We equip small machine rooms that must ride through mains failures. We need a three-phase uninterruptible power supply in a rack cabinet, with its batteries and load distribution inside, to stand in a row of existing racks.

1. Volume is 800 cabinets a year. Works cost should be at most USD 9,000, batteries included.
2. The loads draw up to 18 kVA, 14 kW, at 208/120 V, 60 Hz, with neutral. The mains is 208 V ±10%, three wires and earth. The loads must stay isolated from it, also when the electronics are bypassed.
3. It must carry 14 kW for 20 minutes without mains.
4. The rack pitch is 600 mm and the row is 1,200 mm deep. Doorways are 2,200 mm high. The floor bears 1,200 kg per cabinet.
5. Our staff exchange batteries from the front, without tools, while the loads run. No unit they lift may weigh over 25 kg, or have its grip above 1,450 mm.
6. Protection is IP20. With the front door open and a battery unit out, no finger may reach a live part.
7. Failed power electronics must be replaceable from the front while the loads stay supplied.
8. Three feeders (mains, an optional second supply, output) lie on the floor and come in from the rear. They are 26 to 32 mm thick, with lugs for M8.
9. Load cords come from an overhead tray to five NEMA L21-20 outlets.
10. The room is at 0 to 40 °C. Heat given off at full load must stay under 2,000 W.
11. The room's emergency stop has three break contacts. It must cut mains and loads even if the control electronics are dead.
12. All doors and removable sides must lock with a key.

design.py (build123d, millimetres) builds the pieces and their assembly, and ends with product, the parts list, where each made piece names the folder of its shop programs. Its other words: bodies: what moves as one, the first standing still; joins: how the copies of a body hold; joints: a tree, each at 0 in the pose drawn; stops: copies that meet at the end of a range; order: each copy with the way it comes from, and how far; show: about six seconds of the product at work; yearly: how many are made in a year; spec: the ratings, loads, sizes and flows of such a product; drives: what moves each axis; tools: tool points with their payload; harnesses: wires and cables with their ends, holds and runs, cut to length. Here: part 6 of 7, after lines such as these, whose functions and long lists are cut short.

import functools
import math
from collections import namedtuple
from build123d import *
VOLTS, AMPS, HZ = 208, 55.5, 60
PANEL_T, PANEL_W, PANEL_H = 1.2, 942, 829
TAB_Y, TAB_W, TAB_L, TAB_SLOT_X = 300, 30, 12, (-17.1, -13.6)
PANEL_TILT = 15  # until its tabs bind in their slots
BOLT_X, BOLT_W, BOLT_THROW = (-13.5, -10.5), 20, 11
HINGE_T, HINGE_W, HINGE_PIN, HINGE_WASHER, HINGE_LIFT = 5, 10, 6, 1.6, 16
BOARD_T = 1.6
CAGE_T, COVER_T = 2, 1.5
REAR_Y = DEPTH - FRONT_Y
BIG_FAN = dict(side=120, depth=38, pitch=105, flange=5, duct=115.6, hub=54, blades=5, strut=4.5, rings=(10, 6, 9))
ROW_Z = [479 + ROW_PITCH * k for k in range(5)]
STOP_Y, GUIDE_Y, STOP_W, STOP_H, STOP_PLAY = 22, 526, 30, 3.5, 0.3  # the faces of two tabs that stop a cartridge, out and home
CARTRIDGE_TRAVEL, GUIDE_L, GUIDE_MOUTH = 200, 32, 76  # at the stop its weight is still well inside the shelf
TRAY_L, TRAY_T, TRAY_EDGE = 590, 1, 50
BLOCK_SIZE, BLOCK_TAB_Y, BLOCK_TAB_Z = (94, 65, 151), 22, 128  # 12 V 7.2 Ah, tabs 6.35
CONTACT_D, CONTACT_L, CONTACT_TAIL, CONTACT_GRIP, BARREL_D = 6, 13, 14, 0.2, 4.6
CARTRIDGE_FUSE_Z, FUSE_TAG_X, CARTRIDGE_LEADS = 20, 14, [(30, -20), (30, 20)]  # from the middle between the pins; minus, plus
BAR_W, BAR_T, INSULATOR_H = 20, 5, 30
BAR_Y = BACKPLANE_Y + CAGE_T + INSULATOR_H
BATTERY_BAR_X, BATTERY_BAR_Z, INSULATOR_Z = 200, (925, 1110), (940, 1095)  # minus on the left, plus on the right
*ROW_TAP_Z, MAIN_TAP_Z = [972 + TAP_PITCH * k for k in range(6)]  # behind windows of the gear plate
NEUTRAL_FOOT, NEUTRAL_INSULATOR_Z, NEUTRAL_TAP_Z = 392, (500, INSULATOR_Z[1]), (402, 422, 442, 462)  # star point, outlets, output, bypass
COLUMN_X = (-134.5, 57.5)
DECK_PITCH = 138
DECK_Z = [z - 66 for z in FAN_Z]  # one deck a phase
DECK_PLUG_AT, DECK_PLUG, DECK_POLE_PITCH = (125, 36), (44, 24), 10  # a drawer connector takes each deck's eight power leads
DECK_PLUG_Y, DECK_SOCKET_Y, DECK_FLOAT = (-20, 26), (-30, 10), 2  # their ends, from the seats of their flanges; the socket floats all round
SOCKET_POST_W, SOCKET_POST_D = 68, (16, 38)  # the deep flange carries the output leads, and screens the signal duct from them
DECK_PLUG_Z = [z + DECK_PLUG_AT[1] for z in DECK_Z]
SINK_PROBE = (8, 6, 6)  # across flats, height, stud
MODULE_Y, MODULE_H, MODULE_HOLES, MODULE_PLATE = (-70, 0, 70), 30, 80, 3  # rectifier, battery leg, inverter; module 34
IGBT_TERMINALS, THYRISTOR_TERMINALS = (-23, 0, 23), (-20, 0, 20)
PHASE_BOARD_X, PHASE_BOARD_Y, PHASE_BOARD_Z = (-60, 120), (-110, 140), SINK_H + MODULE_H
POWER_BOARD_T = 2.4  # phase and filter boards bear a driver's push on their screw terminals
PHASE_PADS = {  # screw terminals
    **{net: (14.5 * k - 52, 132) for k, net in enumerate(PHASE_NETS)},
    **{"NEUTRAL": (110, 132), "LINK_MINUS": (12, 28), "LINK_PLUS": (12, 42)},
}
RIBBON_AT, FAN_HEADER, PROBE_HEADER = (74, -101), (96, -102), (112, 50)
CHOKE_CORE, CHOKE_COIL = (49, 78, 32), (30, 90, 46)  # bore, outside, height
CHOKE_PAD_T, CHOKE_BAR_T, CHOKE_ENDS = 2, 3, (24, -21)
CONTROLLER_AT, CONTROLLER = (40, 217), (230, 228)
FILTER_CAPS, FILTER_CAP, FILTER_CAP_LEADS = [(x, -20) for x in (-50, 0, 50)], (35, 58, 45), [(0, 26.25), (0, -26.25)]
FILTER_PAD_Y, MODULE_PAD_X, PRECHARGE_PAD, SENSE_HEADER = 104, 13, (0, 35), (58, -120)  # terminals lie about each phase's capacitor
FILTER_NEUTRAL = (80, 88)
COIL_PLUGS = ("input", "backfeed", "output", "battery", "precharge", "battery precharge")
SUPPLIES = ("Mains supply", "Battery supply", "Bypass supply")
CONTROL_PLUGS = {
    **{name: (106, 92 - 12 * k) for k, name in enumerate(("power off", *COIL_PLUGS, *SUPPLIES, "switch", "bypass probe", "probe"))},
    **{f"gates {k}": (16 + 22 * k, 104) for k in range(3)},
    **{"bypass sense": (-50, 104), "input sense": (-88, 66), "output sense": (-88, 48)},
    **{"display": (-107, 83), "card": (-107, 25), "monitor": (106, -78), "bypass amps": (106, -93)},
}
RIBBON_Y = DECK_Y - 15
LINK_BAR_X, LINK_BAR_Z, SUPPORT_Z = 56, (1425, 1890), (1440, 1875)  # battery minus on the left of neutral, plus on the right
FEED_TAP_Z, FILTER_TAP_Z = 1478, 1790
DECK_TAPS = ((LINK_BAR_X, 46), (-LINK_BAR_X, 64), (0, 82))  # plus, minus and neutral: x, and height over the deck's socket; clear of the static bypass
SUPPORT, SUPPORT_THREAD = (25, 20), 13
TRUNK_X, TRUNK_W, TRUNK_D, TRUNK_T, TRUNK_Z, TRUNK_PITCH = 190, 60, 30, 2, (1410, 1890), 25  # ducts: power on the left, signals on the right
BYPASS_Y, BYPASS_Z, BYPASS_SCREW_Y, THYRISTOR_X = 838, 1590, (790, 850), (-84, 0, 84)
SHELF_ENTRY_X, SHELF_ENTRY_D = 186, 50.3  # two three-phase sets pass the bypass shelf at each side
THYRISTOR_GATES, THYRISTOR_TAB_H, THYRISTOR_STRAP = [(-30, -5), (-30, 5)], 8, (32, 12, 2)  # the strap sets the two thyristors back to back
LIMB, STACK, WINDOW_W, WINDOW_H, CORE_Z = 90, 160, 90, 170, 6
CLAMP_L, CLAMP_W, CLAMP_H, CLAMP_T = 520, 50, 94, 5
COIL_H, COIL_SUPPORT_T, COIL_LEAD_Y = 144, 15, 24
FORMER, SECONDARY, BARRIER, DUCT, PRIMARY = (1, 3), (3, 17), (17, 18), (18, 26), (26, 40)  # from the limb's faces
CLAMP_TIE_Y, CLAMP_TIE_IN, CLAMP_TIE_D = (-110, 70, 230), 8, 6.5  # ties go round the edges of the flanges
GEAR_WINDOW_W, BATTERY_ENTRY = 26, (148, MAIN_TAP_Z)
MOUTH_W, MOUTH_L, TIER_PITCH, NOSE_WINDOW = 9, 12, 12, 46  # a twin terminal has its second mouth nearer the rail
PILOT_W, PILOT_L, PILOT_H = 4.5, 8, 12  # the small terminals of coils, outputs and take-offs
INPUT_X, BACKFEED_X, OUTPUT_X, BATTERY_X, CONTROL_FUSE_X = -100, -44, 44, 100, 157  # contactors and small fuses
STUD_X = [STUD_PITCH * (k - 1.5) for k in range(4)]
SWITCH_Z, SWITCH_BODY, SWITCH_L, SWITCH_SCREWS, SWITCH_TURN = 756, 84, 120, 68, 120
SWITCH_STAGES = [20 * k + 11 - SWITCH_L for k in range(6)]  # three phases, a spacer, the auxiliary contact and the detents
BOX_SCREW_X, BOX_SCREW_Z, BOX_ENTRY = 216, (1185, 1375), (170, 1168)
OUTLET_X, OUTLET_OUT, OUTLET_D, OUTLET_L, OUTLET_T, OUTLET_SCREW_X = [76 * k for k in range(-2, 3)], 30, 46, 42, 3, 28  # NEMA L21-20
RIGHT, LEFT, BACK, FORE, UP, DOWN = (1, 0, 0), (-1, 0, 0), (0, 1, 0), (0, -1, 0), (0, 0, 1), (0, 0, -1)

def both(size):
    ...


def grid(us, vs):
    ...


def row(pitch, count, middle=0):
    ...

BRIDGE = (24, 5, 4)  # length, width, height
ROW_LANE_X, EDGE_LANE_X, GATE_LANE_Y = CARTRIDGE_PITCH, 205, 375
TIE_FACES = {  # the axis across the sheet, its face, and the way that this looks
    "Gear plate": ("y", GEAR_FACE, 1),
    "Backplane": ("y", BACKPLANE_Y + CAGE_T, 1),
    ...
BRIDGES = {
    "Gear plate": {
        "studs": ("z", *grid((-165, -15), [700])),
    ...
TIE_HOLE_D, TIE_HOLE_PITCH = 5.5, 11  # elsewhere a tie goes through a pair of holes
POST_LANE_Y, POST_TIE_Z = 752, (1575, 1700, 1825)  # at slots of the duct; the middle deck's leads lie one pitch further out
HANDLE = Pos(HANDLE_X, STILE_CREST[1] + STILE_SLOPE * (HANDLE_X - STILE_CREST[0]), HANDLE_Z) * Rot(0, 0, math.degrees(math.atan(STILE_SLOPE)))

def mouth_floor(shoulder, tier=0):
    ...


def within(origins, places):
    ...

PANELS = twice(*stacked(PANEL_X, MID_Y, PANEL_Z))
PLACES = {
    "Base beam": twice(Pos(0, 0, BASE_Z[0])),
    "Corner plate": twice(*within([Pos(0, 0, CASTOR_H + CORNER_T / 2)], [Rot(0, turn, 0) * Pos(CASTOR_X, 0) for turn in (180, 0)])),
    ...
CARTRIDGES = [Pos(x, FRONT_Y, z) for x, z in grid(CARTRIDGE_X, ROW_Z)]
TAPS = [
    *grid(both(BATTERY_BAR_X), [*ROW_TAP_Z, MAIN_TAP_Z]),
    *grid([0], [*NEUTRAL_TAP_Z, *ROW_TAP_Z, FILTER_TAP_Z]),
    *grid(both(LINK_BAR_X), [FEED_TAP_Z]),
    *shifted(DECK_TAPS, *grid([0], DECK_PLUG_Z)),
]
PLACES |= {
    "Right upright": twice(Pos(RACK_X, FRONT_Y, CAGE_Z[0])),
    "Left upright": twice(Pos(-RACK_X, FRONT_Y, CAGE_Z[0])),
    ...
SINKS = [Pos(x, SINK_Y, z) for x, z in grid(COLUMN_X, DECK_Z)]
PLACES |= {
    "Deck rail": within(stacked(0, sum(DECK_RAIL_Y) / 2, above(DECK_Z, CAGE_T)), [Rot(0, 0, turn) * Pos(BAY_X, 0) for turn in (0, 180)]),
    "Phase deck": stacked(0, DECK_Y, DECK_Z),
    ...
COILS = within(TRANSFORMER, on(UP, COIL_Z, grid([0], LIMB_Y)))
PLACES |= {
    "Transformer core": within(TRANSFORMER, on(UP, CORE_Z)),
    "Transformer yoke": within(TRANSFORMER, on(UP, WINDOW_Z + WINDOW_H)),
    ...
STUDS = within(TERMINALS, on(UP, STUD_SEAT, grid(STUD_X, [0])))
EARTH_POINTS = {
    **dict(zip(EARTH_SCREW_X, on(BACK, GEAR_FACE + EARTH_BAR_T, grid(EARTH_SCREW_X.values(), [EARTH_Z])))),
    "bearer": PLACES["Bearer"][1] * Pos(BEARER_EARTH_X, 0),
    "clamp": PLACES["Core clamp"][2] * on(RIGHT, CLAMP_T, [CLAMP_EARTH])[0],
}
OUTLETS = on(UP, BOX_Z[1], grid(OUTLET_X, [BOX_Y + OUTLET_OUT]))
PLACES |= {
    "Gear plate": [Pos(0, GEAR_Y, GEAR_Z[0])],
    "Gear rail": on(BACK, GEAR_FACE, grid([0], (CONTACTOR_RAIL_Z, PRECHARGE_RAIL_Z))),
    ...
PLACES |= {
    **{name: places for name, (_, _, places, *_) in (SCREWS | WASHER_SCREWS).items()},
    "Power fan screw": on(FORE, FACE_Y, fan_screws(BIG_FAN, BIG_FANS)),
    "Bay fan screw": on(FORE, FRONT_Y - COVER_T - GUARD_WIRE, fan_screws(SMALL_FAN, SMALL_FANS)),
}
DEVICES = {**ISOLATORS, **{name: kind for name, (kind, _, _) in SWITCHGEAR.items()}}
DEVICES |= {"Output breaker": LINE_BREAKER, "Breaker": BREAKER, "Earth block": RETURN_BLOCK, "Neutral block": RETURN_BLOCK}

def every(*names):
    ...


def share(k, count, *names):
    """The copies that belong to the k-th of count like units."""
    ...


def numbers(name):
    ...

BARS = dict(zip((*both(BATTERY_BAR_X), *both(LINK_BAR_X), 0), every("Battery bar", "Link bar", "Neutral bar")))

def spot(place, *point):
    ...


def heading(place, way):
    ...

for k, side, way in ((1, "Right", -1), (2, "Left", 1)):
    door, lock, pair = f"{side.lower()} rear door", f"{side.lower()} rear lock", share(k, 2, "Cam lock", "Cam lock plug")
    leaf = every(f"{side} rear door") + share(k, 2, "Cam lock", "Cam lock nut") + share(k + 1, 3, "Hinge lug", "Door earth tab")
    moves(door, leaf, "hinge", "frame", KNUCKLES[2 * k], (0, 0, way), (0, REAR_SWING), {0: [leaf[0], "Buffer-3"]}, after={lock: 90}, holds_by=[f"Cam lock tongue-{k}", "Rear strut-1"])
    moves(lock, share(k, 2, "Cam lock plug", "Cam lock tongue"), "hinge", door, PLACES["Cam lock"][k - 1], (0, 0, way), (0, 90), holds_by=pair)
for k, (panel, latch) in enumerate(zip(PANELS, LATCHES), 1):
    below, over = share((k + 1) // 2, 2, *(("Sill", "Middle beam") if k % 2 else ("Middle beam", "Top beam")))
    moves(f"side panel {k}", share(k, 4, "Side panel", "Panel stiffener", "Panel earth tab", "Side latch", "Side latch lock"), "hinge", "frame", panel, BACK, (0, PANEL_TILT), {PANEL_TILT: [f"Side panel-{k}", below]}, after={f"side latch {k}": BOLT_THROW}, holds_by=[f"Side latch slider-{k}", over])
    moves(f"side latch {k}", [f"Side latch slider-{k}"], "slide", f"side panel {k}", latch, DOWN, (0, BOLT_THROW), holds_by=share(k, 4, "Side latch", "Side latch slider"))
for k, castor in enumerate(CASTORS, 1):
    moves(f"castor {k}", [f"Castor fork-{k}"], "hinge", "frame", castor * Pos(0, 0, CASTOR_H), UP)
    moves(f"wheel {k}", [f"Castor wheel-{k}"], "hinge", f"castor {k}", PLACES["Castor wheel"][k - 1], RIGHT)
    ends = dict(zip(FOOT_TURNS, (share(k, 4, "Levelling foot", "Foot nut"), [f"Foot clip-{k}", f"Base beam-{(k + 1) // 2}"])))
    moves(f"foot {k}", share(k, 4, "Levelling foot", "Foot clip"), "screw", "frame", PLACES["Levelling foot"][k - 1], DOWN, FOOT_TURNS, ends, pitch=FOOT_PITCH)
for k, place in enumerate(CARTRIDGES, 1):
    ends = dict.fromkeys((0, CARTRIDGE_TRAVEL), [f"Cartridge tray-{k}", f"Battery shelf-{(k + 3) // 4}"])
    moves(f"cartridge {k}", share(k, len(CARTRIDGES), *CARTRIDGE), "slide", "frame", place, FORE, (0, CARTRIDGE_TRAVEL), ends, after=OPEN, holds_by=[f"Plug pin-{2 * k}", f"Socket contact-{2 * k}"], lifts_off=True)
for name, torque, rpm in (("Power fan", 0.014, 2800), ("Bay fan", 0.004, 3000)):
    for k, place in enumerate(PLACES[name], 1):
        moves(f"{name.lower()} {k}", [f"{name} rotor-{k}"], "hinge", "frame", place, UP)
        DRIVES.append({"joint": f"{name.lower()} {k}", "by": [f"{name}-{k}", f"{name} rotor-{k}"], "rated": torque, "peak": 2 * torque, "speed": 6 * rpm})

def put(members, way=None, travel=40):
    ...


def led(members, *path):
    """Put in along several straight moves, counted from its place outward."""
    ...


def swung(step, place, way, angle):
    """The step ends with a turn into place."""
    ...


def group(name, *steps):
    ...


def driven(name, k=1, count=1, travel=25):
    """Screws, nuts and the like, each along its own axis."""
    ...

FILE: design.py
def cartridge_steps(k):
    def own(*names):
        return share(k, len(CARTRIDGES), *names)

    return [
        group(f"plug {k}", put(own("Cartridge plug")), put(own("Plug pin"), BACK)),
        group(f"fuse board {k}", put(own("Cartridge board")), put(own("Cartridge fuse"), FORE)),
        group(f"lid {k}", put(own("Cartridge lid")), put(own("Cartridge liner"), LEFT)),
        group(
            f"cartridge {k}",
            put(own("Cartridge tray")),
            put(own("Cartridge front"), FORE),
            put(own("Cartridge grip"), RIGHT, 120),
            put(f"@plug {k}", BACK),
            led(f"@fuse board {k}", (0, -8, 0), (120, 0, 0)),
            put(own("Battery block"), RIGHT, 120),
            put(f"@lid {k}", UP, 170),
            *driven("Lid screw", k, len(CARTRIDGES)),
        ),
        led(f"@cartridge {k}", (0, -CARTRIDGE_TRAVEL, 0), (0, 0, STOP_H + 0.5), (0, -TRAY_L, 0)),
    ]


OUT_OF_STILE, INTO_STILE = heading(HANDLE, FORE), heading(HANDLE, BACK)
SKIN_STEPS = [
    group("display board", put("Display board-1"), put("LCD-1", BACK)),
    group("pod", put("Display pod-1"), put("Display fascia-1", BACK, 60), put(every("Keypad", "Light pipe"), BACK, 60), put("@display board", BACK, 60), *driven("Display screw")),
    group(
        "lever",
        put("Handle lever-1"),
        put("Handle spindle-1", INTO_STILE),
        put("Lever pin-1", heading(HANDLE, RIGHT)),
    ),
    group("brace", put("Door brace-1"), put(every("Pod standoff"), BACK)),
    group(
        "door",
        put("Door mesh-1"),
        put(every("Door rail"), BACK),
        put("Lock stile-1", RIGHT),
        put("Hinge stile-1", LEFT),
        put("@brace", BACK, 60),
        put("Door earth tab-1", UP),
        led(share(1, 3, "Hinge lug"), (25, 0, 0), (0, 40, 0)),
        put(["Badge-1", "Handle housing-1"], OUT_OF_STILE),
        *driven("Housing screw"),
        put("@lever", OUT_OF_STILE, 60),
        swung(put(every("Handle lock", "Handle lock plug"), OUT_OF_STILE), PLACES["Handle lock"][0], BACK, 90),
        led("Latch cam-1", heading(HANDLE, (0, 3.5, 0)), (0, 0, 30), (-15, 0, 0), (0, 40, 0)),
        *driven("Cam screw"),
        put("Pod bush-1", BACK),
        put("@pod", FORE, 60),
        *driven("Pod screw"),
    ),
    led("@door", (0, 0, HINGE_LIFT), (0, -80, 0)),
    *(
        step
        for k, side in enumerate(("Right", "Left"), 1)
        for step in (
            group(
                f"{side.lower()} rear door",
                put(f"{side} rear door-1"),
                put(share(k + 1, 3, "Hinge lug", "Door earth tab"), FORE),
                put(share(k, 2, "Cam lock", "Cam lock plug"), BACK, 60),
                *driven("Cam lock nut", k, 2, 40),
                put(f"Cam lock tongue-{k}", FORE),
            ),
            led(f"@{side.lower()} rear door", (0, 0, HINGE_LIFT), (0, 80, 0)),
        )
    ),
    *(  # through the open sides
        led(screw, heading(place, (0, 0, 25)), (2 * side, 0, 0), heading(place, (0, 0, 95)), (60 * side, 0, 0))
        for screw, place, side in zip(every("Anti-lift screw"), PLACES["Anti-lift screw"], (-1, *both(1)))
    ),
    *(group(f"side panel {k}", put(f"Side panel-{k}"), put(f"Panel stiffener-{k}", heading(panel, LEFT)), *driven("Panel earth tab", k, 4)) for k, panel in enumerate(PANELS, 1)),
    *(
        swung(led(members, heading(place * Rot(0, tilt, 0), (0, 0, lift)), heading(place, (60, 0, 0))), place, BACK, tilt)
        for k, panel in reversed(list(enumerate(PANELS, 1)))  # an upper panel's strap is reached through the opening below it
        for members, place, tilt, lift in (
            (f"@side panel {k}", panel, PANEL_TILT, TAB_L),
            (share(k, 4, "Side latch", "Side latch slider", "Side latch lock"), panel * Pos(sum(BOLT_X) / 2, 0, PANEL_H + 3), -11, -35),
        )
    ),
]

# Wiring
# Mains, 208 V 53 A: left terminals, mains breaker, delta primary. The star secondary feeds rectifiers and bypass, so the two are in phase.
# Input: input fuses, input contactor, left filter board. The precharge contactor bridges the input contactor through 3 x 47 ohm in parallel on that board.
# Each phase board, 28 A: screw terminals for three chokes and the two rails, and for the deck's plug, which takes input, output, neutral and battery.
# They are tightened on the bench. Its ribbon and its fan, with the tachometer lead, plug in from the front; a probe reads its sink.
# The two boards of a deck share a link of 2 x 230 V. The left one's battery leg serves the minus half of the battery, the right one's the plus half.
# Output, 208/120 V 55.5 A: right filter board, output contactor, maintenance switch, output breaker; from there the right terminals, and comb bar, five breakers, five outlets.
# Bypass, 208/120 V 55.5 A: links from the secondary, middle terminals, bypass fuses, maintenance switch, backfeed contactor, current transformer, thyristors,
# and the output contactor's load side. The links come out for a second source, which must be an unearthed star winding of the same vector group.
# Maintenance switch: at 0 the converters and thyristors feed the load; at 60 the bypass fuses do so too; at 120 they alone do, and the rest is cut off.
# Battery, 2 x 192 V 55 A: blocks, cartridge fuses, sockets, row monitor, battery bars, fuses, contactor, link bars, deck sockets, phase boards.
# The battery precharge contactor bridges that contactor through 2 x 47 ohm. Its middle pole holds the battery supply on, once the start button or mains has woken the controller.
# Neutral: star point, neutral bar, bypass and output terminals, neutral block. Earth: bar, star point, frame, core, supplies, 24 V minus, earth block, doors, panels.
# Emergency stop: the room's button has three break contacts. One trips the output breaker, which lies in every path to the load, and one the mains breaker;
# both releases are fed by the line that they cut, and need neither 24 V nor the controller. The third drops the contactors of converters and battery.
# The winding's thermal switch lies in the mains breaker's loop.
# Control, 24 V 5 A: three rail supplies, on the secondary ahead of the input fuses, on the bypass, and across the whole battery. They meet through diodes on the controller,
# where its logic, each ribbon, the stop loop and the static bypass have a fuse each. The mains supply runs the bay fans whenever the transformer is live.
# Left control fuses: bay fans 1 A, mains supply 2 x 2 A, precharge 3 x 6.3 A. Right: bypass supply and sense 3 x 2 A, battery precharge 2 x 4 A, start button and battery supply 0.5 A.
# The short taps that feed them are sleeved, and laid apart from all else. What is live rises in the left duct, 24 V and signals in the right one.

Wire = namedtuple("Wire", "size d")
Stop = namedtuple("Stop", "name at way words")  # an end or a hold of a harness
NEUTRAL, HEAVY, MEDIUM, LIGHT, TAP_WIRE = (Wire(f"{mm2} mm2 silicone", d) for mm2, d in ((25, 8.9), (16, 7.6), (6, 5.5), (4, 4.8), (2.5, 4)))
PRECHARGE_WIRE, FUSED_WIRE, SUPPLY_WIRE, CONTROL_WIRE = Wire("1.5 mm2 600 V", 3.2), Wire("0.75 mm2 600 V", 2.7), Wire("AWG18", 2.4), Wire("AWG22", 1.6)
SIGNAL_WIRE, FINE_WIRE, HOT_WIRE, PROBE_WIRE = Wire("AWG24", 1.4), Wire("AWG26", 1), Wire("AWG22 PTFE", 1.3), Wire("AWG26 PTFE", 1)
PHASES, POLES, WHITE, EARTH = ("black", "red", "blue"), ("black", "red"), ["white"], ["green-yellow"]
MAINS_AMPS, BATTERY_AMPS, MODULE_AMPS, ROW_AMPS, OUTLET_AMPS = 53, 55, 28, 28, 20
MAINS_STUDS, BYPASS_STUDS, OUTPUT_STUDS = range(3)
TOP, BOTTOM, OUTER, INNER, THREE = 1, -1, 0, 1, (0, 1, 2)
FERRULE_IN, LUG_T, TIE_PLAY = 10, 0.8, 0.2
TERMINAL_LEG = {4: 2.94, 5: 4.44}  # from the middle of a board's screw terminal to a corner leg
LOFT_Z, THYRISTOR_LANE_Z, SOCKET_LANE_Y = 1901, 1730, 765
PANEL_BUS = {"+5V": "brown", "GND": "white", "PANEL_A": "green", "PANEL_B": "yellow"}
REQUEST_LOOP = [(-48, 38, 1835), (-85, 52, 1785), (-130, 62, 1760), (-184, 62, 1795), (-208, 60, 1855)]  # hangs before the top left fan
CLAMPED_CORE, OPEN_CAGE, REAR_PANELS_ON = "Thermal switch-1", "Signal grommet-2", "@switch panel"  # the steps after which most is wired
TIED, TWISTED, SLEEVED = ({"cover": cover} for cover in ("ties", "twisted", "sleeve"))
HARNESSES = []
to = dict


def rounded(point):
    return [round(c, 2) for c in point]


def bundle(*wires):
    return wires[0].d if len(wires) == 1 else 1.2 * math.hypot(*(wire.d for wire in wires))


def lines(name, count=3):
    return [f"{name}{k + 1}" for k in range(count)]


def pins(stop, *which):
    return [f"{stop.name}.{pin}" for pin in which]


class Harness:
    def __init__(self, name, after):
        self.plan = {"name": name, "after": after, "ends": {}, "holds": {}, "runs": [], "wires": [], "cables": []}
        HARNESSES.append(self.plan)

    def run(self, start, length, points, goal, **words):
        """A free run of this length, which keeps its own curve."""
        for stop in (start, goal):
            self.plan["holds" if stop.name.startswith(("tie", "clip", "breakout")) else "ends"][stop.name] = stop.words
        self.plan["runs"].append({"via": [start.name, length, *map(rounded, points), goal.name], **words})
        return self

    def straight(self, *stops):
        for start, goal in zip(stops, stops[1:]):
            self.run(start, round((goal.at - start.at).length, 1), [], goal)
        return self

    def lay(self, start, *route, **words):
        """Dresses the wires from stop to stop. Each step between two stops is a corner: a number lies that far on from the last stop,
        or if negative that far short of the next; to(...) moves to these coordinates; axes such as "xy" come level with the next stop."""
        corners, last, here = [], None, start.at
        for k, step in enumerate(route):
            goal = next(stop for stop in route[k:] if isinstance(stop, Stop))
            if step is goal:
                self.run(start, 0, corners, goal, dressed=True, **words)
                start, corners, last, here = goal, [], here, goal.at
                continue
            if isinstance(step, str):
                step = {axis: c for axis, c in zip("xyz", goal.at) if axis in step}
            if isinstance(step, dict):
                here = Vector(*(step.get(axis, c) for axis, c in zip("xyz", here)))
            else:
                stop, toward = (goal, here - goal.at) if step < 0 else (start, goal.at - here if last is None else here - last)
                here = stop.at + stop.way * (abs(step) if "along" not in stop.words else math.copysign(step, stop.way.dot(toward)))
            corners.append(here)
        return self

    def wire(self, nets, start, goal, wire, colours, amps=0):
        """One wire for each net. Each side is an end, whose pins are taken in turn, or a list of pins and single ends."""
        sides = [pins(side, *range(1, len(nets) + 1)) if isinstance(side, Stop) else [pin if isinstance(pin, str) else pins(pin, 1)[0] for pin in side] for side in (start, goal)]
        self.plan["wires"] += [[net, a, b, f"{wire.size} {colour}", amps] for net, a, b, colour in zip(nets, *sides, colours)]
        return self

    def cable(self, kind, start, goal, cores=None, amps=0.1, **words):
        """cores: the colour of each net, pin for pin."""
        load = {"cores": [[net, str(pin), str(pin), colour, amps] for pin, (net, colour) in enumerate(cores.items(), 1)]} if cores else {"amps": amps}
        self.plan["cables"].append({"kind": kind, "from": start.name, "to": goal.name, **load, **words})
        return self


# Ends


def placed(copy):
    name, k = copy.rsplit("-", 1)
    return PLACES[name][int(k) - 1]


def end(name, copy, by, at, out, **words):
    return Stop(name, Vector(*at), Vector(*out), {"on": copy, "by": by, "at": rounded(at), "out": list(out), **words})


def gang(*ends):
    """Terminals side by side, to which one bundle fans out."""
    if len(ends) == 1:
        return ends[0]
    first, places = ends[0], [Vector(*stop.words["at"]) for stop in ends]
    middle = sum(places, Vector()) / len(ends)
    words = {"row": rounded((places[1] - places[0]).normalized()), **first.words, "at": rounded(middle), "pins": {str(k): rounded(at) for k, at in enumerate(places, 1)}}
    return Stop(first.name, first.at + middle - places[0], first.way, words)


def mouths(copy, side, poles=THREE, *tiers):
    """Ferrules in the terminals of a device on a rail."""
    wide, high, _, _, shoulder, count, *_ = DEVICES[copy.rsplit("-", 1)[0]]
    return gang(*(
        end(f"{copy} {'top' if side == TOP else 'bottom'} {pole + 1}{'ab'[tier]}", copy, "ferrule", spot(placed(copy), row(wide / count, count)[pole], side * (FERRULE_IN - high / 2), mouth_floor(shoulder, tier) + MOUTH_W / 2), (0, 0, side))
        for tier in tiers or [OUTER]
        for pole in poles
    ))


def pilots(copy, *poles):
    _, high, *_, (count, pitch, side) = DEVICES[copy.rsplit("-", 1)[0]]
    return gang(*(end(f"{copy} A{pole + 1}", copy, "ferrule", spot(placed(copy), row(pitch, count)[pole], side * (PILOT_L - 1 - high / 2), PILOT_H), (0, 0, side)) for pole in poles))


def switch_side(name, way):
    places = [Vector(0, REAR_Y + y, SWITCH_Z) + Vector(way) * (SWITCH_BODY / 2 - FERRULE_IN) for y in SWITCH_STAGES[:3]]
    return gang(*(end(f"switch {name}", "Bypass switch-1", "ferrule", at, way) for at in places))


def ring(name, copy, thread, seat, out, wire):
    """A ring lug on this seat."""
    stop = end(name, copy, f"ring M{thread}", spot(seat), out, row=heading(seat, UP))
    return stop._replace(at=Vector(*spot(seat, 0, 0, LUG_T + wire.d / 2)))


def studs(block, out, poles=THREE, wire=HEAVY):
    return gang(*(ring(f"stud {k + 1}", f"Terminal stud-{k + 1}", 8, STUDS[k], out, wire) for k in (len(STUD_X) * block + pole for pole in poles)))


def earth_lug(point, out, wire, copy="Earth bar-1"):
    return ring(f"{point} earth", copy, 6, EARTH_POINTS[point], out, wire)


def tap(x, z, out, wire=HEAVY):
    """A ferrule that the saddle of a bar clamp presses on the bar."""
    name = f"Bar clamp-{TAPS.index((x, z)) + 1} {'right' if out == RIGHT else 'left'}"
    aside = out[0] * BAR_W / 4 * (wire.d > HEAVY.d)  # a thicker wire's insulation stays beside the bar
    return end(name, BARS[x], "ferrule", (x + aside, BAR_Y + BAR_T + min(wire.d, HEAVY.d) / 2, z), out)


def board_end(copy, ref, at, out=UP, **words):
    """A connector of a board, whose wires start at this place on it."""
    return Stop(f"{copy} J{ref}", Vector(*spot(placed(copy), *at)), Vector(out), {"board": copy, "ref": f"J{ref}", "out": list(out), **words})


def board_lug(copy, ref, at, out, thread=4):
    corner = TERMINAL_LEG[thread]
    return board_end(copy, ref, (at[0] - corner, at[1] + corner, POWER_BOARD_T + 2.5), out, by=f"ring M{thread}", row=list(UP))


def control_plug(name):
    refs = (*SUPPLIES, "power off", *COIL_PLUGS, "switch", "probe", "bypass probe", "display", "card", "monitor", "input sense", "output sense")
    refs += ("left ribbon", "right ribbon", "jack", "port", "bypass amps", "gates 0", "gates 1", "gates 2", "bypass sense")
    return board_end("Controller board-1", refs.index(name) + 1, (*CONTROL_PLUGS[name], 9), keyed="a marker sleeve with its header's number, on a tail cut to length")


def later(step, *stops):
    """These are connected, or tied, only after that step."""
    return [stop._replace(words={**stop.words, "after": step}) for stop in stops]


def inline(by, copy, at, way, across, first, second, **words):
    """The halves of a plug pair between two harnesses. The first one's wires leave along way."""
    return [end("plug", copy, by, at, Vector(way) * side, row=list(across), mates=f"{other.plan['name']}.plug", **words) for side, other in ((1, second), (-1, first))]


def joint(by, at, along, name="", **words):
    """A splice, or the end of a jacket."""
    return Stop(f"{name} {by}".strip(), Vector(*at), Vector(along), {"by": by, "at": rounded(at), "along": list(along), **words})


# Holds


def hold(kind, at, along, **words):
    return Stop(f"{kind} {' '.join(str(round(c)) for c in at)}", Vector(*at), Vector(*along), {**words, "at": rounded(at), "along": list(along)})


def tie(copy, at, along):
    return hold("tie", at, along, tie=copy)


def breakout(at, along):
    return hold("breakout", at, along)


def ties(sheet, lane, *across, copy=1):
    """A tie on each bridge of a lane, round bundles so far across; the last size goes on."""
    (axis, face, way), (along, *points) = TIE_FACES[sheet], BRIDGES[sheet][lane]
    k, sizes = "xyz".index(axis), [*across, *across[-1:] * len(points)]
    levels = [face + DECK_PITCH * (copy - 1) + way * (BRIDGE[2] + TIE_PLAY + d / 2) for d in sizes]
    return [tie(f"{sheet}-{copy}", (*point[:k], level, *point[k:]), [int(a == along) for a in "xyz"]) for point, level in zip(points, levels)]


def in_duct(x, d, *heights):
    """Where wires join or leave a duct."""
    return [breakout((x, BAR_Y + TRUNK_T + 1 + d / 2, z), UP) for z in heights]


def clamp_ties(k, z):
    """On the edge of a core clamp's flange. The set gains a wire at each coil."""
    side = heading(placed(f"Core clamp-{k}"), RIGHT)[0]
    return [tie(f"Core clamp-{k}", spot(placed(f"Core clamp-{k}"), CLAMP_W + 1 + bundle(*[HEAVY] * n) / 2, side * y, z), BACK) for n, y in enumerate(CLAMP_TIE_Y, 1)]


TREFOIL, HEAVY_PAIR, MODULE_PAIR, FEEDER = bundle(*[HEAVY] * 3), bundle(HEAVY, HEAVY), bundle(MEDIUM, MEDIUM), bundle(NEUTRAL, *[HEAVY] * 4)
MAINS_TIE, BYPASS_TIE = ties("Gear plate", "studs", TREFOIL)
BACKFEED_TIE, INVERTER_TIE, MAINTENANCE_TIE, BATTERY_TIE, FEEDER_TIE = ties("Gear plate", "behind the fuses", *[TREFOIL] * 3, HEAVY_PAIR, FEEDER)
THYRISTOR_TIE, LINK_TIE = ties("Gear plate", "risers", TREFOIL, HEAVY_PAIR)
INPUT_CONTACTOR, BACKFEED_CONTACTOR, OUTPUT_CONTACTOR = every("Contactor")
LEFT_FUSES, RIGHT_FUSES = every("Control fuse block")


# Power wiring. Each three-phase set runs as a tied trefoil.


def trefoil(name, net, *route, after=OPEN_CAGE, amps=AMPS):
    Harness(name, after).lay(*route, **TIED).wire(lines(net), route[0], route[-1], HEAVY, PHASES, amps)


def gear_wiring():
    trefoil("Mains feed", "MAINS", studs(MAINS_STUDS, UP), 55, -20, MAINS_TIE, 60, "xy", mouths("Mains breaker-1", BOTTOM), amps=MAINS_AMPS)
    trefoil("Fused input", "FUSED_INPUT", mouths("Input fuse holder-1", TOP), 45, -50, mouths(INPUT_CONTACTOR, BOTTOM))
    trefoil("Bypass feed", "BYPASS", studs(BYPASS_STUDS, UP), 55, -20, BYPASS_TIE, 110, "x", "y", mouths("Bypass fuse holder-1", BOTTOM))
    trefoil("Output", "LOAD", mouths("Output breaker-1", BOTTOM, THREE, INNER), 38, "xy", studs(OUTPUT_STUDS, UP))
    for name, net, *route in (
        ("Fused bypass", "FUSED_BYPASS", mouths("Bypass fuse holder-1", TOP), 42, "xy", MAINTENANCE_TIE, 55, to(y=REAR_Y + SWITCH_STAGES[1], z=800), "z", switch_side("bypass in", RIGHT)),
        ("Switched bypass", "SWITCHED_BYPASS", switch_side("bypass out", LEFT), 40, to(z=805), -40, BACKFEED_TIE, 80, -55, mouths(BACKFEED_CONTACTOR, BOTTOM)),
        ("Protected supply", "PROTECTED", switch_side("supply", UP), 42, -25, INVERTER_TIE, 100, -45, mouths(OUTPUT_CONTACTOR, BOTTOM, THREE, INNER)),
        ("Switched output", "SWITCHED_OUTPUT", switch_side("load", DOWN), 40, "x", to(z=795), "y", mouths("Output breaker-1", TOP)),
    ):
        trefoil(name, net, *route, after=REAR_PANELS_ON)

    links, fuses, fork = Harness("Bypass links", OPEN_CAGE), mouths("Input fuse holder-1", BOTTOM), breakout((-70, 880, 575), UP)
    lugs = [studs(BYPASS_STUDS, DOWN, [k]) for k in THREE]
    links.lay(fuses, 60, -150, fork, **TIED).wire(lines("BYPASS"), fuses, lugs, HEAVY, PHASES, AMPS)
    for lug in lugs:
        links.lay(lug, 52, "xy", fork)
    bar, lug = tap(0, NEUTRAL_TAP_Z[3], RIGHT, NEUTRAL), studs(BYPASS_STUDS, DOWN, [3], NEUTRAL)
    links.lay(bar, "x", "y", lug).wire(["NEUTRAL"], bar, lug, NEUTRAL, WHITE, AMPS)

    bar, lug = tap(0, NEUTRAL_TAP_Z[2], RIGHT, NEUTRAL), studs(OUTPUT_STUDS, UP, [3], NEUTRAL)
    Harness("Output neutral", OPEN_CAGE).lay(bar, "x", "y", *ties("Right bay wall", "output neutral", NEUTRAL.d), 42, "xy", lug).wire(["NEUTRAL"], bar, lug, NEUTRAL, WHITE, AMPS)


def transformer_wiring():
    """Each coil comes from the winder with its tails on. They lie in the open slots of the supports as the core is stacked, are tied on the bench, and connected when the cage stands over them."""

    def tails(winding, name, side, x, y, z):
        return [end(f"{winding.lower()} {k} {name}", f"{winding} winding-{k}", "lead", spot(coil, side * x, y, z), (side, 0, 0)) for k, coil in enumerate(COILS, 1)]

    outer, inner, lift = STACK / 2 + PRIMARY[1], (STACK + sum(SECONDARY)) / 2, HEAVY.d / 2
    primary, secondary, star = Harness("Primary", CLAMPED_CORE), Harness("Secondary", "@coil 3"), Harness("Star point", "Coil support-2")
    starts, line_ends, star_ends = tails("Primary", "line", -1, outer, -COIL_LEAD_Y, 112), tails("Secondary", "line", -1, inner, -COIL_LEAD_Y, COIL_H + lift), tails("Secondary", "star", 1, inner, -COIL_LEAD_Y, -lift)
    upper, middle, lower = clamp_ties(4, CLAMP_H - CLAMP_T / 2), later(CLAMPED_CORE, *clamp_ties(4, CLAMP_T / 2)), later(CLAMPED_CORE, *clamp_ties(1, CLAMP_H - CLAMP_T / 2))
    for k in THREE:
        primary.lay(starts[k], 42, "z", -20, upper[k])
        secondary.lay(line_ends[k], "x", -20, middle[k])
        star.lay(star_ends[k], "x", -20, lower[k])

    breaker, *wall = later("@cage", mouths("Mains breaker-1", TOP), *ties("Left bay wall", "primary", TREFOIL))
    primary.lay(breaker, 40, "y", to(z=930), "x", *wall, "z", to(x=-190, y=745), -38, *upper[::-1], **TIED).wire(lines("PRIMARY"), breaker, starts, HEAVY, PHASES, MAINS_AMPS)
    finishes, corners = tails("Primary", "finish", -1, outer, COIL_LEAD_Y, 32), tails("Primary", "start", -1, outer, -COIL_LEAD_Y, 32)
    for k, net in enumerate(lines("PRIMARY")):  # the delta; its long link is tied to the lower clamp
        long = tie("Core clamp-2", spot(placed("Core clamp-2"), CLAMP_W + 1 + lift, -CLAMP_TIE_Y[1], CLAMP_H - CLAMP_T / 2), BACK)
        primary.lay(finishes[k - 1], 40, *(() if k else (-40, long, 110)), -40, corners[k]).wire([net], finishes[k - 1], corners[k], HEAVY, PHASES[k:], round(MAINS_AMPS / math.sqrt(3)))

    fuses, *wall = later("@cage", mouths("Input fuse holder-1", BOTTOM, THREE, INNER), *ties("Left bay wall", "secondary", TREFOIL))
    secondary.lay(*middle, 38, to(x=wall[0].at.X, y=740), "y", *wall, 53, "xy", fuses, **TIED).wire(lines("SECONDARY"), line_ends, fuses, HEAVY, PHASES, AMPS)

    point, (bar, bond) = joint("splice", (lower[-1].at.X, 688, 245), UP), later("@cage", tap(0, NEUTRAL_TAP_Z[0], RIGHT, NEUTRAL), earth_lug("star", DOWN, HEAVY))
    star.lay(*lower, 25, to(y=point.at.Y, z=182), point, **TIED).wire(["NEUTRAL"] * 3, star_ends, [point] * 3, HEAVY, WHITE * 3, AMPS)
    star.lay(point, 30, to(x=55, y=bar.at.Y, z=345), "z", bar).wire(["NEUTRAL"], point, bar, NEUTRAL, WHITE, AMPS)
    star.lay(point, 24, -120, bond).wire(["NEUTRAL>PE"], point, bond, HEAVY, EARTH)

    earths = Harness("Frame and core earths", "@cage")
    for wire, *route in (
        (HEAVY, earth_lug("frame", DOWN, HEAVY), 200, -40, *ties("Left bay wall", "frame earth", HEAVY.d), 50, -32, earth_lug("bearer", BACK, HEAVY, "Bearer-2")),
        (MEDIUM, earth_lug("core", DOWN, MEDIUM), "z", -50, earth_lug("clamp", BACK, MEDIUM, "Core clamp-3")),
    ):
        earths.lay(*route).wire(["PE"], route[0], route[-1], wire, EARTH)


def riser(side, lane):
    """Up a wall, and through the bypass shelf's grommet."""
    below, *over = ties(("Left bay wall", "Right bay wall")[side > 0], lane, TREFOIL)
    return [below, to(z=BYPASS_Z - 65), to(x=side * (SHELF_ENTRY_X + 8), z=BYPASS_Z - 25), to(z=BYPASS_Z + 20), to(x=below.at.X, z=BYPASS_Z + 60), *over]


def filter_wiring():
    for k, side, name, contactor in ((1, -1, "Rectifier feed", INPUT_CONTACTOR), (2, 1, "Inverter output", OUTPUT_CONTACTOR)):
        start, way = mouths(contactor, TOP), riser(side, "filter")
        lugs = [board_lug(f"Filter board-{k}", 2 + n, (x, FILTER_PAD_Y), BACK, 5) for n, (x, _) in enumerate(FILTER_CAPS)]
        harness = Harness(name, OPEN_CAGE).lay(start, 45, to(x=side * BATTERY_X, y=862, z=1315), to(z=1420), "xy", *way, **TIED).wire(lines("L"), start, lugs, HEAVY, PHASES, AMPS)
        for lug, y in zip(lugs[::-side], row(32, 3, 822)):
            harness.lay(lug, 28, to(y=720, z=LOFT_Z), to(y=y), "xy", way[-1])

    left, right = (board_lug(board, 1, FILTER_NEUTRAL, BACK, 5) for board in every("Filter board"))
    support = tie("Bar support-2", (80, BAR_Y - SUPPORT[0] - 3, SUPPORT_Z[1]), RIGHT)
    neutrals = Harness("Filter neutrals", OPEN_CAGE)
    for route in ((tap(0, FILTER_TAP_Z, LEFT, MEDIUM), "x", to(z=LOFT_Z + 5), -42, left), (tap(0, FILTER_TAP_Z, RIGHT, MEDIUM), 30, "y", "z", support, 40, "xz", right)):
        neutrals.lay(*route).wire(["NEUTRAL"], route[0], route[-1], MEDIUM, WHITE, 3)

def thyristor_wiring():
    def comb(harness, side, terminal, start):
        """From the wall over the three modules, with a lead down to each."""
        seats = within(PLACES["Thyristor module"], [Pos(THYRISTOR_TERMINALS[terminal], 0, MODULE_H + THYRISTOR_STRAP[2] * (terminal > 0))])
        lugs = [ring(f"thyristor {k}", f"Thyristor module-{k}", 5, seat, (side, 0, 0), HEAVY) for k, seat in enumerate(seats, 1)]
        near, middle, far = lugs[::-side]
        forks = [breakout((lug.at.X + 80 * side, BYPASS_Y + 12 * side - 2, THYRISTOR_LANE_Z), RIGHT) for lug in (near, middle)]
        harness.lay(start, "z", -12, *forks, **TIED).lay(forks[0], 18, -28, near).lay(forks[1], 18, -28, middle).lay(forks[1], 100, -28, far)
        return lugs

    feed, way, gather = Harness("Thyristor feed", OPEN_CAGE), riser(-1, "static bypass"), breakout((*tuple(mouths(BACKFEED_CONTACTOR, TOP).at)[:2], 1425), UP)
    poles = [mouths(BACKFEED_CONTACTOR, TOP, [k]) for k in THREE]
    for pole in poles:  # each through its window of the current transformer
        feed.lay(pole, to(z=1382), -14, gather)
    feed.lay(gather, 38, -56, *way, **TIED).wire(lines("STATIC_BYPASS"), poles, comb(feed, -1, 0, way[-1]), HEAVY, PHASES, AMPS)

    output, way, start = Harness("Thyristor output", OPEN_CAGE), riser(1, "static bypass"), mouths(OUTPUT_CONTACTOR, BOTTOM)
    output.lay(start, 36, to(x=0, y=850), to(z=1200), -18, THYRISTOR_TIE, 14, to(y=786, z=1324), to(z=1390), to(x=60, y=800, z=1446), "xy", *way, **TIED)
    output.wire(lines("PROTECTED"), start, comb(output, 1, 2, way[-1]), HEAVY, PHASES, AMPS)


def outlet_wiring():
    feeder, fork = Harness("Outlet feeder", "@distribution"), breakout((BOX_ENTRY[0], REAR_Y - 6, BOX_ENTRY[1]), BACK)
    low, middle, high = ties("Right bay wall", "outlet feeder", NEUTRAL.d, bundle(NEUTRAL, HEAVY), FEEDER)
    breaker, bar, lug = mouths("Output breaker-1", BOTTOM), tap(0, NEUTRAL_TAP_Z[1], RIGHT, NEUTRAL), earth_lug("outlets", RIGHT, HEAVY)
    comb, neutral, earth = mouths(every("Breaker")[-1], BOTTOM), mouths("Neutral block-1", BOTTOM, [2]), mouths("Earth block-1", BOTTOM, [1], INNER)
    feeder.lay(bar, "x", "y", low, middle).lay(lug, 30, -34, middle).lay(middle, high, **TIED).lay(breaker, 55, to(x=170, y=870), -20, high, **TIED)
    feeder.lay(high, 70, -45, FEEDER_TIE, 35, to(x=BOX_ENTRY[0], y=860, z=1030), "z", fork, **TIED)
    feeder.lay(fork, "y", -42, comb).wire(lines("LOAD"), breaker, comb, HEAVY, PHASES, AMPS)
    feeder.lay(fork, "xy", neutral).wire(["NEUTRAL"], bar, neutral, NEUTRAL, WHITE, AMPS)
    feeder.lay(fork, 46, to(x=120, y=934, z=1150), -40, *ties("Distribution plate", "feeder earth", HEAVY.d), 20, "xy", earth).wire(["PE"], lug, earth, HEAVY, EARTH)

    def terminal(k, name, x, y):
        return end(f"outlet {k} {name}", f"Outlet-{k}", "ferrule", spot(OUTLETS[k - 1], x, y, -OUTLET_L), DOWN)

    outlets = Harness("Outlets", every("Outlet screw")[-1])
    for k in numbers("Outlet"):
        start, goal = mouths(f"Breaker-{k}", TOP), gang(*(terminal(k, "lines", x, 10) for x in row(12, 3)))
        outlets.lay(start, 35, -30, goal).wire(lines(f"OUTLET{k}_L"), start, goal, LIGHT, PHASES, OUTLET_AMPS)
    for side, lane, net, colour, amps in ((1, "neutral", "NEUTRAL", WHITE, OUTLET_AMPS), (-1, "earth", "PE", EARTH, 0)):  # each outlet has its own lead from the block
        block, (near, *others) = f"{lane.capitalize()} block-1", [terminal(k, lane, 8 * side, -8) for k in numbers("Outlet")][::-side]
        single, rest = mouths(block, TOP, [1 + side], INNER), mouths(block, TOP, (1, 1 - side), OUTER, INNER)
        trunk = ties("Distribution plate", lane, *(bundle(*[LIGHT] * n) for n in (4, 3, 2, 1)))
        outlets.lay(single, 40, -30, near).wire([net], single, near, LIGHT, colour, amps)
        outlets.lay(rest, "z", -14, *trunk).wire([net] * 4, rest, others, LIGHT, colour * 4, amps)
        for stop, goal in zip(trunk, others):
            outlets.lay(goal, *((22, to(x=stop.at.X - 24 * side, y=stop.at.Y, z=1340), "z") if stop is trunk[-1] and side > 0 else ("z", -12)), stop)


# Battery


def cartridge_wiring(k, place):
    blocks, x = share(k, len(CARTRIDGES), "Battery block"), BLOCK_SIZE[0] + 4
    tabs = [end(f"block {n} {pole}", block, "spade 6.3", spot(placed(block), x, y, BLOCK_TAB_Z), DOWN, row=list(BACK)) for n, block in enumerate(blocks, 1) for pole, y in zip(("minus", "plus"), both(BLOCK_TAB_Y))]
    tapes = [hold("clip", spot(placed(block), BLOCK_SIZE[0] + TIE_PLAY + LIGHT.d / 2, 0, 56), BACK, by="tape", on=block) for block in blocks[1::3]]
    board = board_end(f"Cartridge board-{k}", 1, (CARTRIDGE_LEADS[0][0], 0, BOARD_T), FORE)
    string = Harness(f"Cartridge {k}", blocks[-1])
    string.lay(tabs[0], "z", *tapes).run(tapes[-1], 70, [], board).run(tabs[-1], 66, [], board).wire(["MINUS", "STRING"], [tabs[0], tabs[-1]], board, LIGHT, POLES, ROW_AMPS)
    for n, (plus, minus) in enumerate(zip(tabs[1::2], tabs[2::2]), 1):
        string.lay(plus, 34, "y", minus).wire([f"LINK{n}"], plus, minus, LIGHT, POLES, ROW_AMPS)


def row_wiring(side, name, net, colour):
    """One half of every row: two cartridges in series between a battery bar and neutral."""
    harness, inward, outward = Harness(f"{name.capitalize()} battery rows", every("Socket contact")[-1]), (-side, 0, 0), (side, 0, 0)
    lane = ties("Backplane", f"{name} rows", *(bundle(*[LIGHT] * n) for n in (2, 4, 4, 2)))
    harness.lay(*lane[:3]).lay(*lane[3:])
    ways = ((2, lane[0], lane[2], 5), (1, lane[1], lane[2], 13), (0,), (4,), (3, lane[4], lane[3], 8))  # its clamp; where it joins and leaves the lane, and how far aside
    for k, (clamp, *way) in enumerate(ways, 1):
        tails = [end(copy.lower(), copy, "crimp", spot(placed(copy), 0, 0, -CONTACT_TAIL), BACK, drawn=copy, fitted_in_place=True) for copy in share(k, len(ROW_Z), "Socket contact")]
        (outer, *jumper, inner), z = tails[::-side][:4], ROW_TAP_Z[clamp]
        harness.lay(jumper[0], 30, "x", jumper[1]).wire([f"ROW{k}_{name.upper()}"], *jumper, LIGHT, ["grey"], ROW_AMPS)
        for tail, bar, out, *conductor in ((outer, tap(side * BATTERY_BAR_X, z, inward, LIGHT), 1, net, colour), (inner, tap(0, z, outward, LIGHT), -1, "NEUTRAL", *WHITE)):
            if way:
                join, leave, aside = way
                harness.lay(tail, 34, -25, join).lay(leave, 12 if leave is lane[2] else 32, to(x=side * (ROW_LANE_X + out * aside), y=bar.at.Y, z=z), bar)
            else:
                harness.lay(tail, "y", to(x=side * (ROW_LANE_X + out * 23), z=z + math.copysign(24, tail.at.Z - z)), "z", bar)
            harness.wire(conductor[:1], tail, bar, LIGHT, conductor[1:], ROW_AMPS)


def battery_wiring():
    feed, fuses, fork = Harness("Battery feed", OPEN_CAGE), mouths("Battery fuse holder-1", TOP, (0, 1)), breakout((BATTERY_ENTRY[0], 800, BATTERY_ENTRY[1]), BACK)
    minus, plus = tap(-BATTERY_BAR_X, MAIN_TAP_Z, RIGHT), tap(BATTERY_BAR_X, MAIN_TAP_Z, LEFT)
    feed.lay(minus, 25, -65, *ties("Backplane", "battery minus", HEAVY.d), to(x=BATTERY_ENTRY[0] - 5), to(y=770), -12, fork).lay(plus, to(x=BATTERY_ENTRY[0] + 5), -12, fork)
    feed.lay(fork, 15, "xy", fuses, **TIED).wire(["BATTERY_MINUS", "BATTERY_PLUS"], [minus, plus], fuses, HEAVY, POLES, BATTERY_AMPS)

    fuses, contactor = mouths("Battery fuse holder-1", BOTTOM, (0, 1)), mouths("Battery contactor-1", BOTTOM, (0, 2))
    Harness("Fused battery", OPEN_CAGE).lay(fuses, 36, "xy", BATTERY_TIE, 80, -55, contactor, **TIED).wire(["FUSED_MINUS", "FUSED_PLUS"], fuses, contactor, HEAVY, POLES, BATTERY_AMPS)

    link, contactor, bars = Harness("Link bar feed", OPEN_CAGE), mouths("Battery contactor-1", TOP, (0, 2)), [tap(side * LINK_BAR_X, FEED_TAP_Z, (-side, 0, 0)) for side in both(1)]
    link.lay(contactor, 38, to(x=LINK_TIE.at.X, y=802, z=1248), -18, LINK_TIE, **TIED).wire(["BAR_MINUS", "BAR_PLUS"], contactor, bars, HEAVY, POLES, BATTERY_AMPS)
    for side, bar in zip(both(1), bars):
        link.lay(LINK_TIE, 14, to(x=LINK_TIE.at.X + 4 * side, y=782, z=1324), to(z=1380), to(x=18 * side, y=bar.at.Y, z=1420), "z", bar)


# Converters

DECK_POLES = dict(zip(  # of the drawer connector, lower row first: the net and the column of its board
    [("INPUT", 0), ("INPUT", 1), ("NEUTRAL", 0), ("OUTPUT", 0), ("BATTERY", 1), ("BATTERY", 0), ("NEUTRAL", 1), ("OUTPUT", 1)],
    grid(row(DECK_POLE_PITCH, 4), row(DECK_POLE_PITCH, 2)),
))


def deck_poles(copy, y, out, *poles):
    return gang(*(end(f"{copy} {net.lower()} {column + 1}", copy, "crimp", spot(placed(copy), DECK_POLES[net, column][0], y, DECK_POLES[net, column][1]), out, drawn=copy) for net, column in poles))


def deck_wiring(k):
    """All of it lies low enough to slide out with the deck."""
    harness, z, boards = Harness(f"Phase deck {k}", f"Deck plug-{k}"), DECK_Z[k - 1], share(k, len(DECK_Z), "Phase board")
    plug, (gather,) = deck_poles(f"Deck plug-{k}", DECK_PLUG_Y[0], FORE, *DECK_POLES), ties("Phase deck", "plug", bundle(*[MEDIUM] * 8), copy=k)

    def lug(column, net, out=BACK):
        return board_lug(boards[column], 4 + list(PHASE_PADS).index(net), PHASE_PADS[net], out)

    over = z + CHOKE_PAD_T + CHOKE_COIL[2] + CHOKE_BAR_T + 10  # clear of the hot chokes
    forks = breakout((5, 505, over), RIGHT), breakout((gather.at.X, 495, over), BACK)
    harness.lay(forks[0], 110, -22, gather, **TIED).lay(forks[1], 18, -16, gather, **TIED).lay(gather, 18, -45, plug, **TIED)
    for pin, (net, column) in enumerate(DECK_POLES, 1):
        colour = {"BATTERY": POLES[column:], "NEUTRAL": WHITE}.get(net, PHASES[k - 1 :])
        harness.lay(lug(column, net), 48, -28, forks[column]).wire([net], lug(column, net), pins(plug, pin), MEDIUM, colour, MODULE_AMPS)
    for net, colour, y in zip(("LINK_MINUS", "LINK_PLUS"), POLES, (284, 296)):
        left, right = lug(0, net, RIGHT), lug(1, net, LEFT)
        harness.lay(left, 34, to(x=left.at.X + 70, y=y, z=z + 116), to(x=right.at.X - 70), -34, right).wire([net], left, right, MEDIUM, [colour], MODULE_AMPS)
    for column, board in enumerate(boards):
        n = 2 * k - 1 + column
        for choke, leg, high in zip(share(n, len(SINKS), "Choke winding"), ("INVERTER", "CHARGER", "RECTIFIER"), (40, 60, 28)):
            for net, y, more in zip((leg, f"{leg}_RETURN"), row(6, 2, CHOKE_ENDS[1])[::-1], (0, 7)):
                tail = end(f"{choke} {net.lower()}", choke, "lead", spot(placed(choke), CHOKE_ENDS[0], y, CHOKE_COIL[2] / 2), UP)
                harness.lay(tail, high + more, -36, lug(column, net)).wire([net], tail, lug(column, net), MEDIUM, ["brown"], MODULE_AMPS)
        probe, header = end(f"probe {n}", f"Sink probe-{n}", "lead", spot(placed(f"Sink probe-{n}"), 0, 0, SINK_PROBE[1]), UP), board_end(board, 3, (*PROBE_HEADER, 9.5))
        harness.lay(probe, 10, to(x=COLUMN_X[column] + 60, y=header.at.Y), to(x=COLUMN_X[column] + PHASE_BOARD_X[1] + 4), to(z=z + 120), "x", header, **TWISTED)
        harness.wire(["WARMTH", "GND"], probe, header, PROBE_WIRE, ("white", "black"))


def socket_wiring(k):
    """Each lead has a free bend behind the socket, so that this floats."""
    harness, z, x = Harness(f"Deck socket {k}", OPEN_CAGE), DECK_PLUG_Z[k - 1], FILTER_CAPS[k - 1][0]

    def poles(net, *columns):
        return deck_poles(f"Deck socket-{k}", DECK_SOCKET_Y[1], BACK, *((net, column) for column in columns))

    for (bar_x, up), start, nets, colours in zip(DECK_TAPS, (poles("BATTERY", 1), poles("BATTERY", 0), poles("NEUTRAL", 0, 1)), (["BAR_PLUS"], ["BAR_MINUS"], ["NEUTRAL"] * 2), (POLES[1:], POLES, WHITE * 2)):
        bar = tap(bar_x, z + up, RIGHT, MEDIUM if bar_x else NEUTRAL)
        harness.lay(start, to(y=SOCKET_LANE_Y), "z", *[to(x=bar_x + 50)] * (bar_x <= 0), -16, bar).wire(nets, start, [bar] * 2, MEDIUM, colours, MODULE_AMPS)

    inputs, outputs = ([board_lug(board, 3 + 2 * k + n, (x + side, FILTER_PAD_Y), BACK) for n, side in enumerate(both(MODULE_PAD_X))] for board in every("Filter board"))
    slot = sum(TRUNK_Z) / 2 + TRUNK_PITCH * round((z - 33 - sum(TRUNK_Z) / 2) / TRUNK_PITCH)
    start, duct = poles("INPUT", 0, 1), in_duct((-200, -180, -169)[k - 1], MODULE_PAIR, slot + 45, 1860)
    harness.lay(start, to(y=SOCKET_LANE_Y), to(z=z - 33), to(x=-80), to(x=-135, y=744, z=slot), "x", -14, duct[0], **TIED).lay(*duct, **{"in": "Wiring duct-1"})
    harness.wire([f"L{k}"] * 2, start, inputs, MEDIUM, [PHASES[k - 1]] * 2, MODULE_AMPS)
    for lug, y in zip(inputs, (748, 755)):
        harness.lay(duct[-1], 18, to(y=y, z=LOFT_Z + 39 - 10 * k), "x", to(y=716), -24, lug)

    start, lane = poles("OUTPUT", 0, 1), (DECK_PLUG_AT[0] + SOCKET_POST_W / 2 - CAGE_T - 1 - MODULE_PAIR / 2, POST_LANE_Y + TIE_HOLE_PITCH * (k - 1))
    post = [tie("Socket post-1", (*lane, high), UP) for high in POST_TIE_Z[k - 1 :]] if k < 3 else [breakout((start.at.X, 778, 1880), UP)]
    harness.lay(start, to(y=SOCKET_LANE_Y), to(z=z + 26), -14, *post, **TIED).wire([f"L{k}"] * 2, start, outputs, MEDIUM, [PHASES[k - 1]] * 2, MODULE_AMPS)
    for lug, rise in zip(outputs, ((26, 9), (36, 36), (42, 42))[k - 1]):
        harness.lay(post[-1], 20, to(x=lug.at.X, z=LOFT_Z + rise), to(y=720), -26, lug)


def front_wiring():
    """Behind the faceplate. The fans' leads let it be held off while they are plugged."""
    for column, name in enumerate(("Left", "Right")):
        ribbon, x = Harness(f"{name} ribbon", every("Deck screw")[-1]), COLUMN_X[column] + RIBBON_AT[0]
        plugs = [board_end("Controller board-1", 19 + column, (x - CONTROLLER_AT[0], RIBBON_Y - CONTROLLER_AT[1], -13.5), DOWN, exit=list(FORE))]
        plugs += [board_end(board, 1, (*RIBBON_AT, 15.9), exit=list(FORE)) for board in every("Phase board")[column::2][::-1]]
        for upper, lower, y in zip(plugs, plugs[1:], (112, 126, 126)):
            ribbon.lay(upper, to(y=y), "z", lower).cable("ribbon 10-way", upper, lower, amps=0.7)
    for k, (fan, board) in enumerate(zip(every("Power fan"), every("Phase board")), 1):
        (x, y, z), header = spot(placed(fan)), board_end(board, 2, (*FAN_HEADER, 9.5), keyed="each lead reaches only its own board")
        lead = end("fan", fan, "lead", (x + BIG_FAN["side"] / 2, y - 2, z - 30), RIGHT)
        harness = Harness(f"Fan {k}", every("Deck screw")[-1]).wire(["GND", "FAN", "TACHO"], lead, header, SIGNAL_WIRE, (*POLES, "yellow"), 0.5)
        harness.lay(lead, 30, to(x=x + 105, y=115, z=z - 55), to(x=x + 120), to(z=z + 50), "y", to(x=header.at.X + 12, z=z + 64), "x", header, **TWISTED)


# Control wiring


def tap_wiring():
    """From the power circuits to the control fuses."""
    taps = Harness("Control taps", OPEN_CAGE)
    low, high = ties("Gear plate", "mains tap", bundle(TAP_WIRE, TAP_WIRE) + 1)
    for nets, colours, amps, *route in (
        (lines("SECONDARY", 2), PHASES, 1, pilots("Input fuse holder-1", 0, 1), 24, to(x=-100, y=835), "xy", low, 40, -30, high, 25, -30, mouths(LEFT_FUSES, BOTTOM, (1, 2))),
        (lines("FUSED_INPUT"), PHASES, 1, mouths(INPUT_CONTACTOR, BOTTOM, THREE, INNER), 28, "xy", mouths(LEFT_FUSES, BOTTOM, (3, 4, 5), INNER)),
        (lines("SWITCHED_BYPASS"), PHASES, 1, mouths(BACKFEED_CONTACTOR, BOTTOM, THREE, INNER), 28, "yz", *ties("Gear plate", "bypass tap", bundle(*[TAP_WIRE] * 3) + 1), 15, "xy", mouths(RIGHT_FUSES, BOTTOM, THREE, INNER)),
        (["FUSED_MINUS", "FUSED_PLUS"], POLES, 1, mouths("Battery contactor-1", BOTTOM, (0, 2), INNER), 23, "xy", mouths(RIGHT_FUSES, BOTTOM, (3, 4))),
    ):
        taps.lay(*route, **SLEEVED).wire(nets, route[0], route[-1], TAP_WIRE, colours, amps)
    plus, start = mouths(RIGHT_FUSES, BOTTOM, [4], INNER), mouths(RIGHT_FUSES, BOTTOM, [5])
    taps.lay(plus, 22, "xy", start).wire(["FUSED_PLUS"], plus, start, PRECHARGE_WIRE, POLES[1:], 0.5)
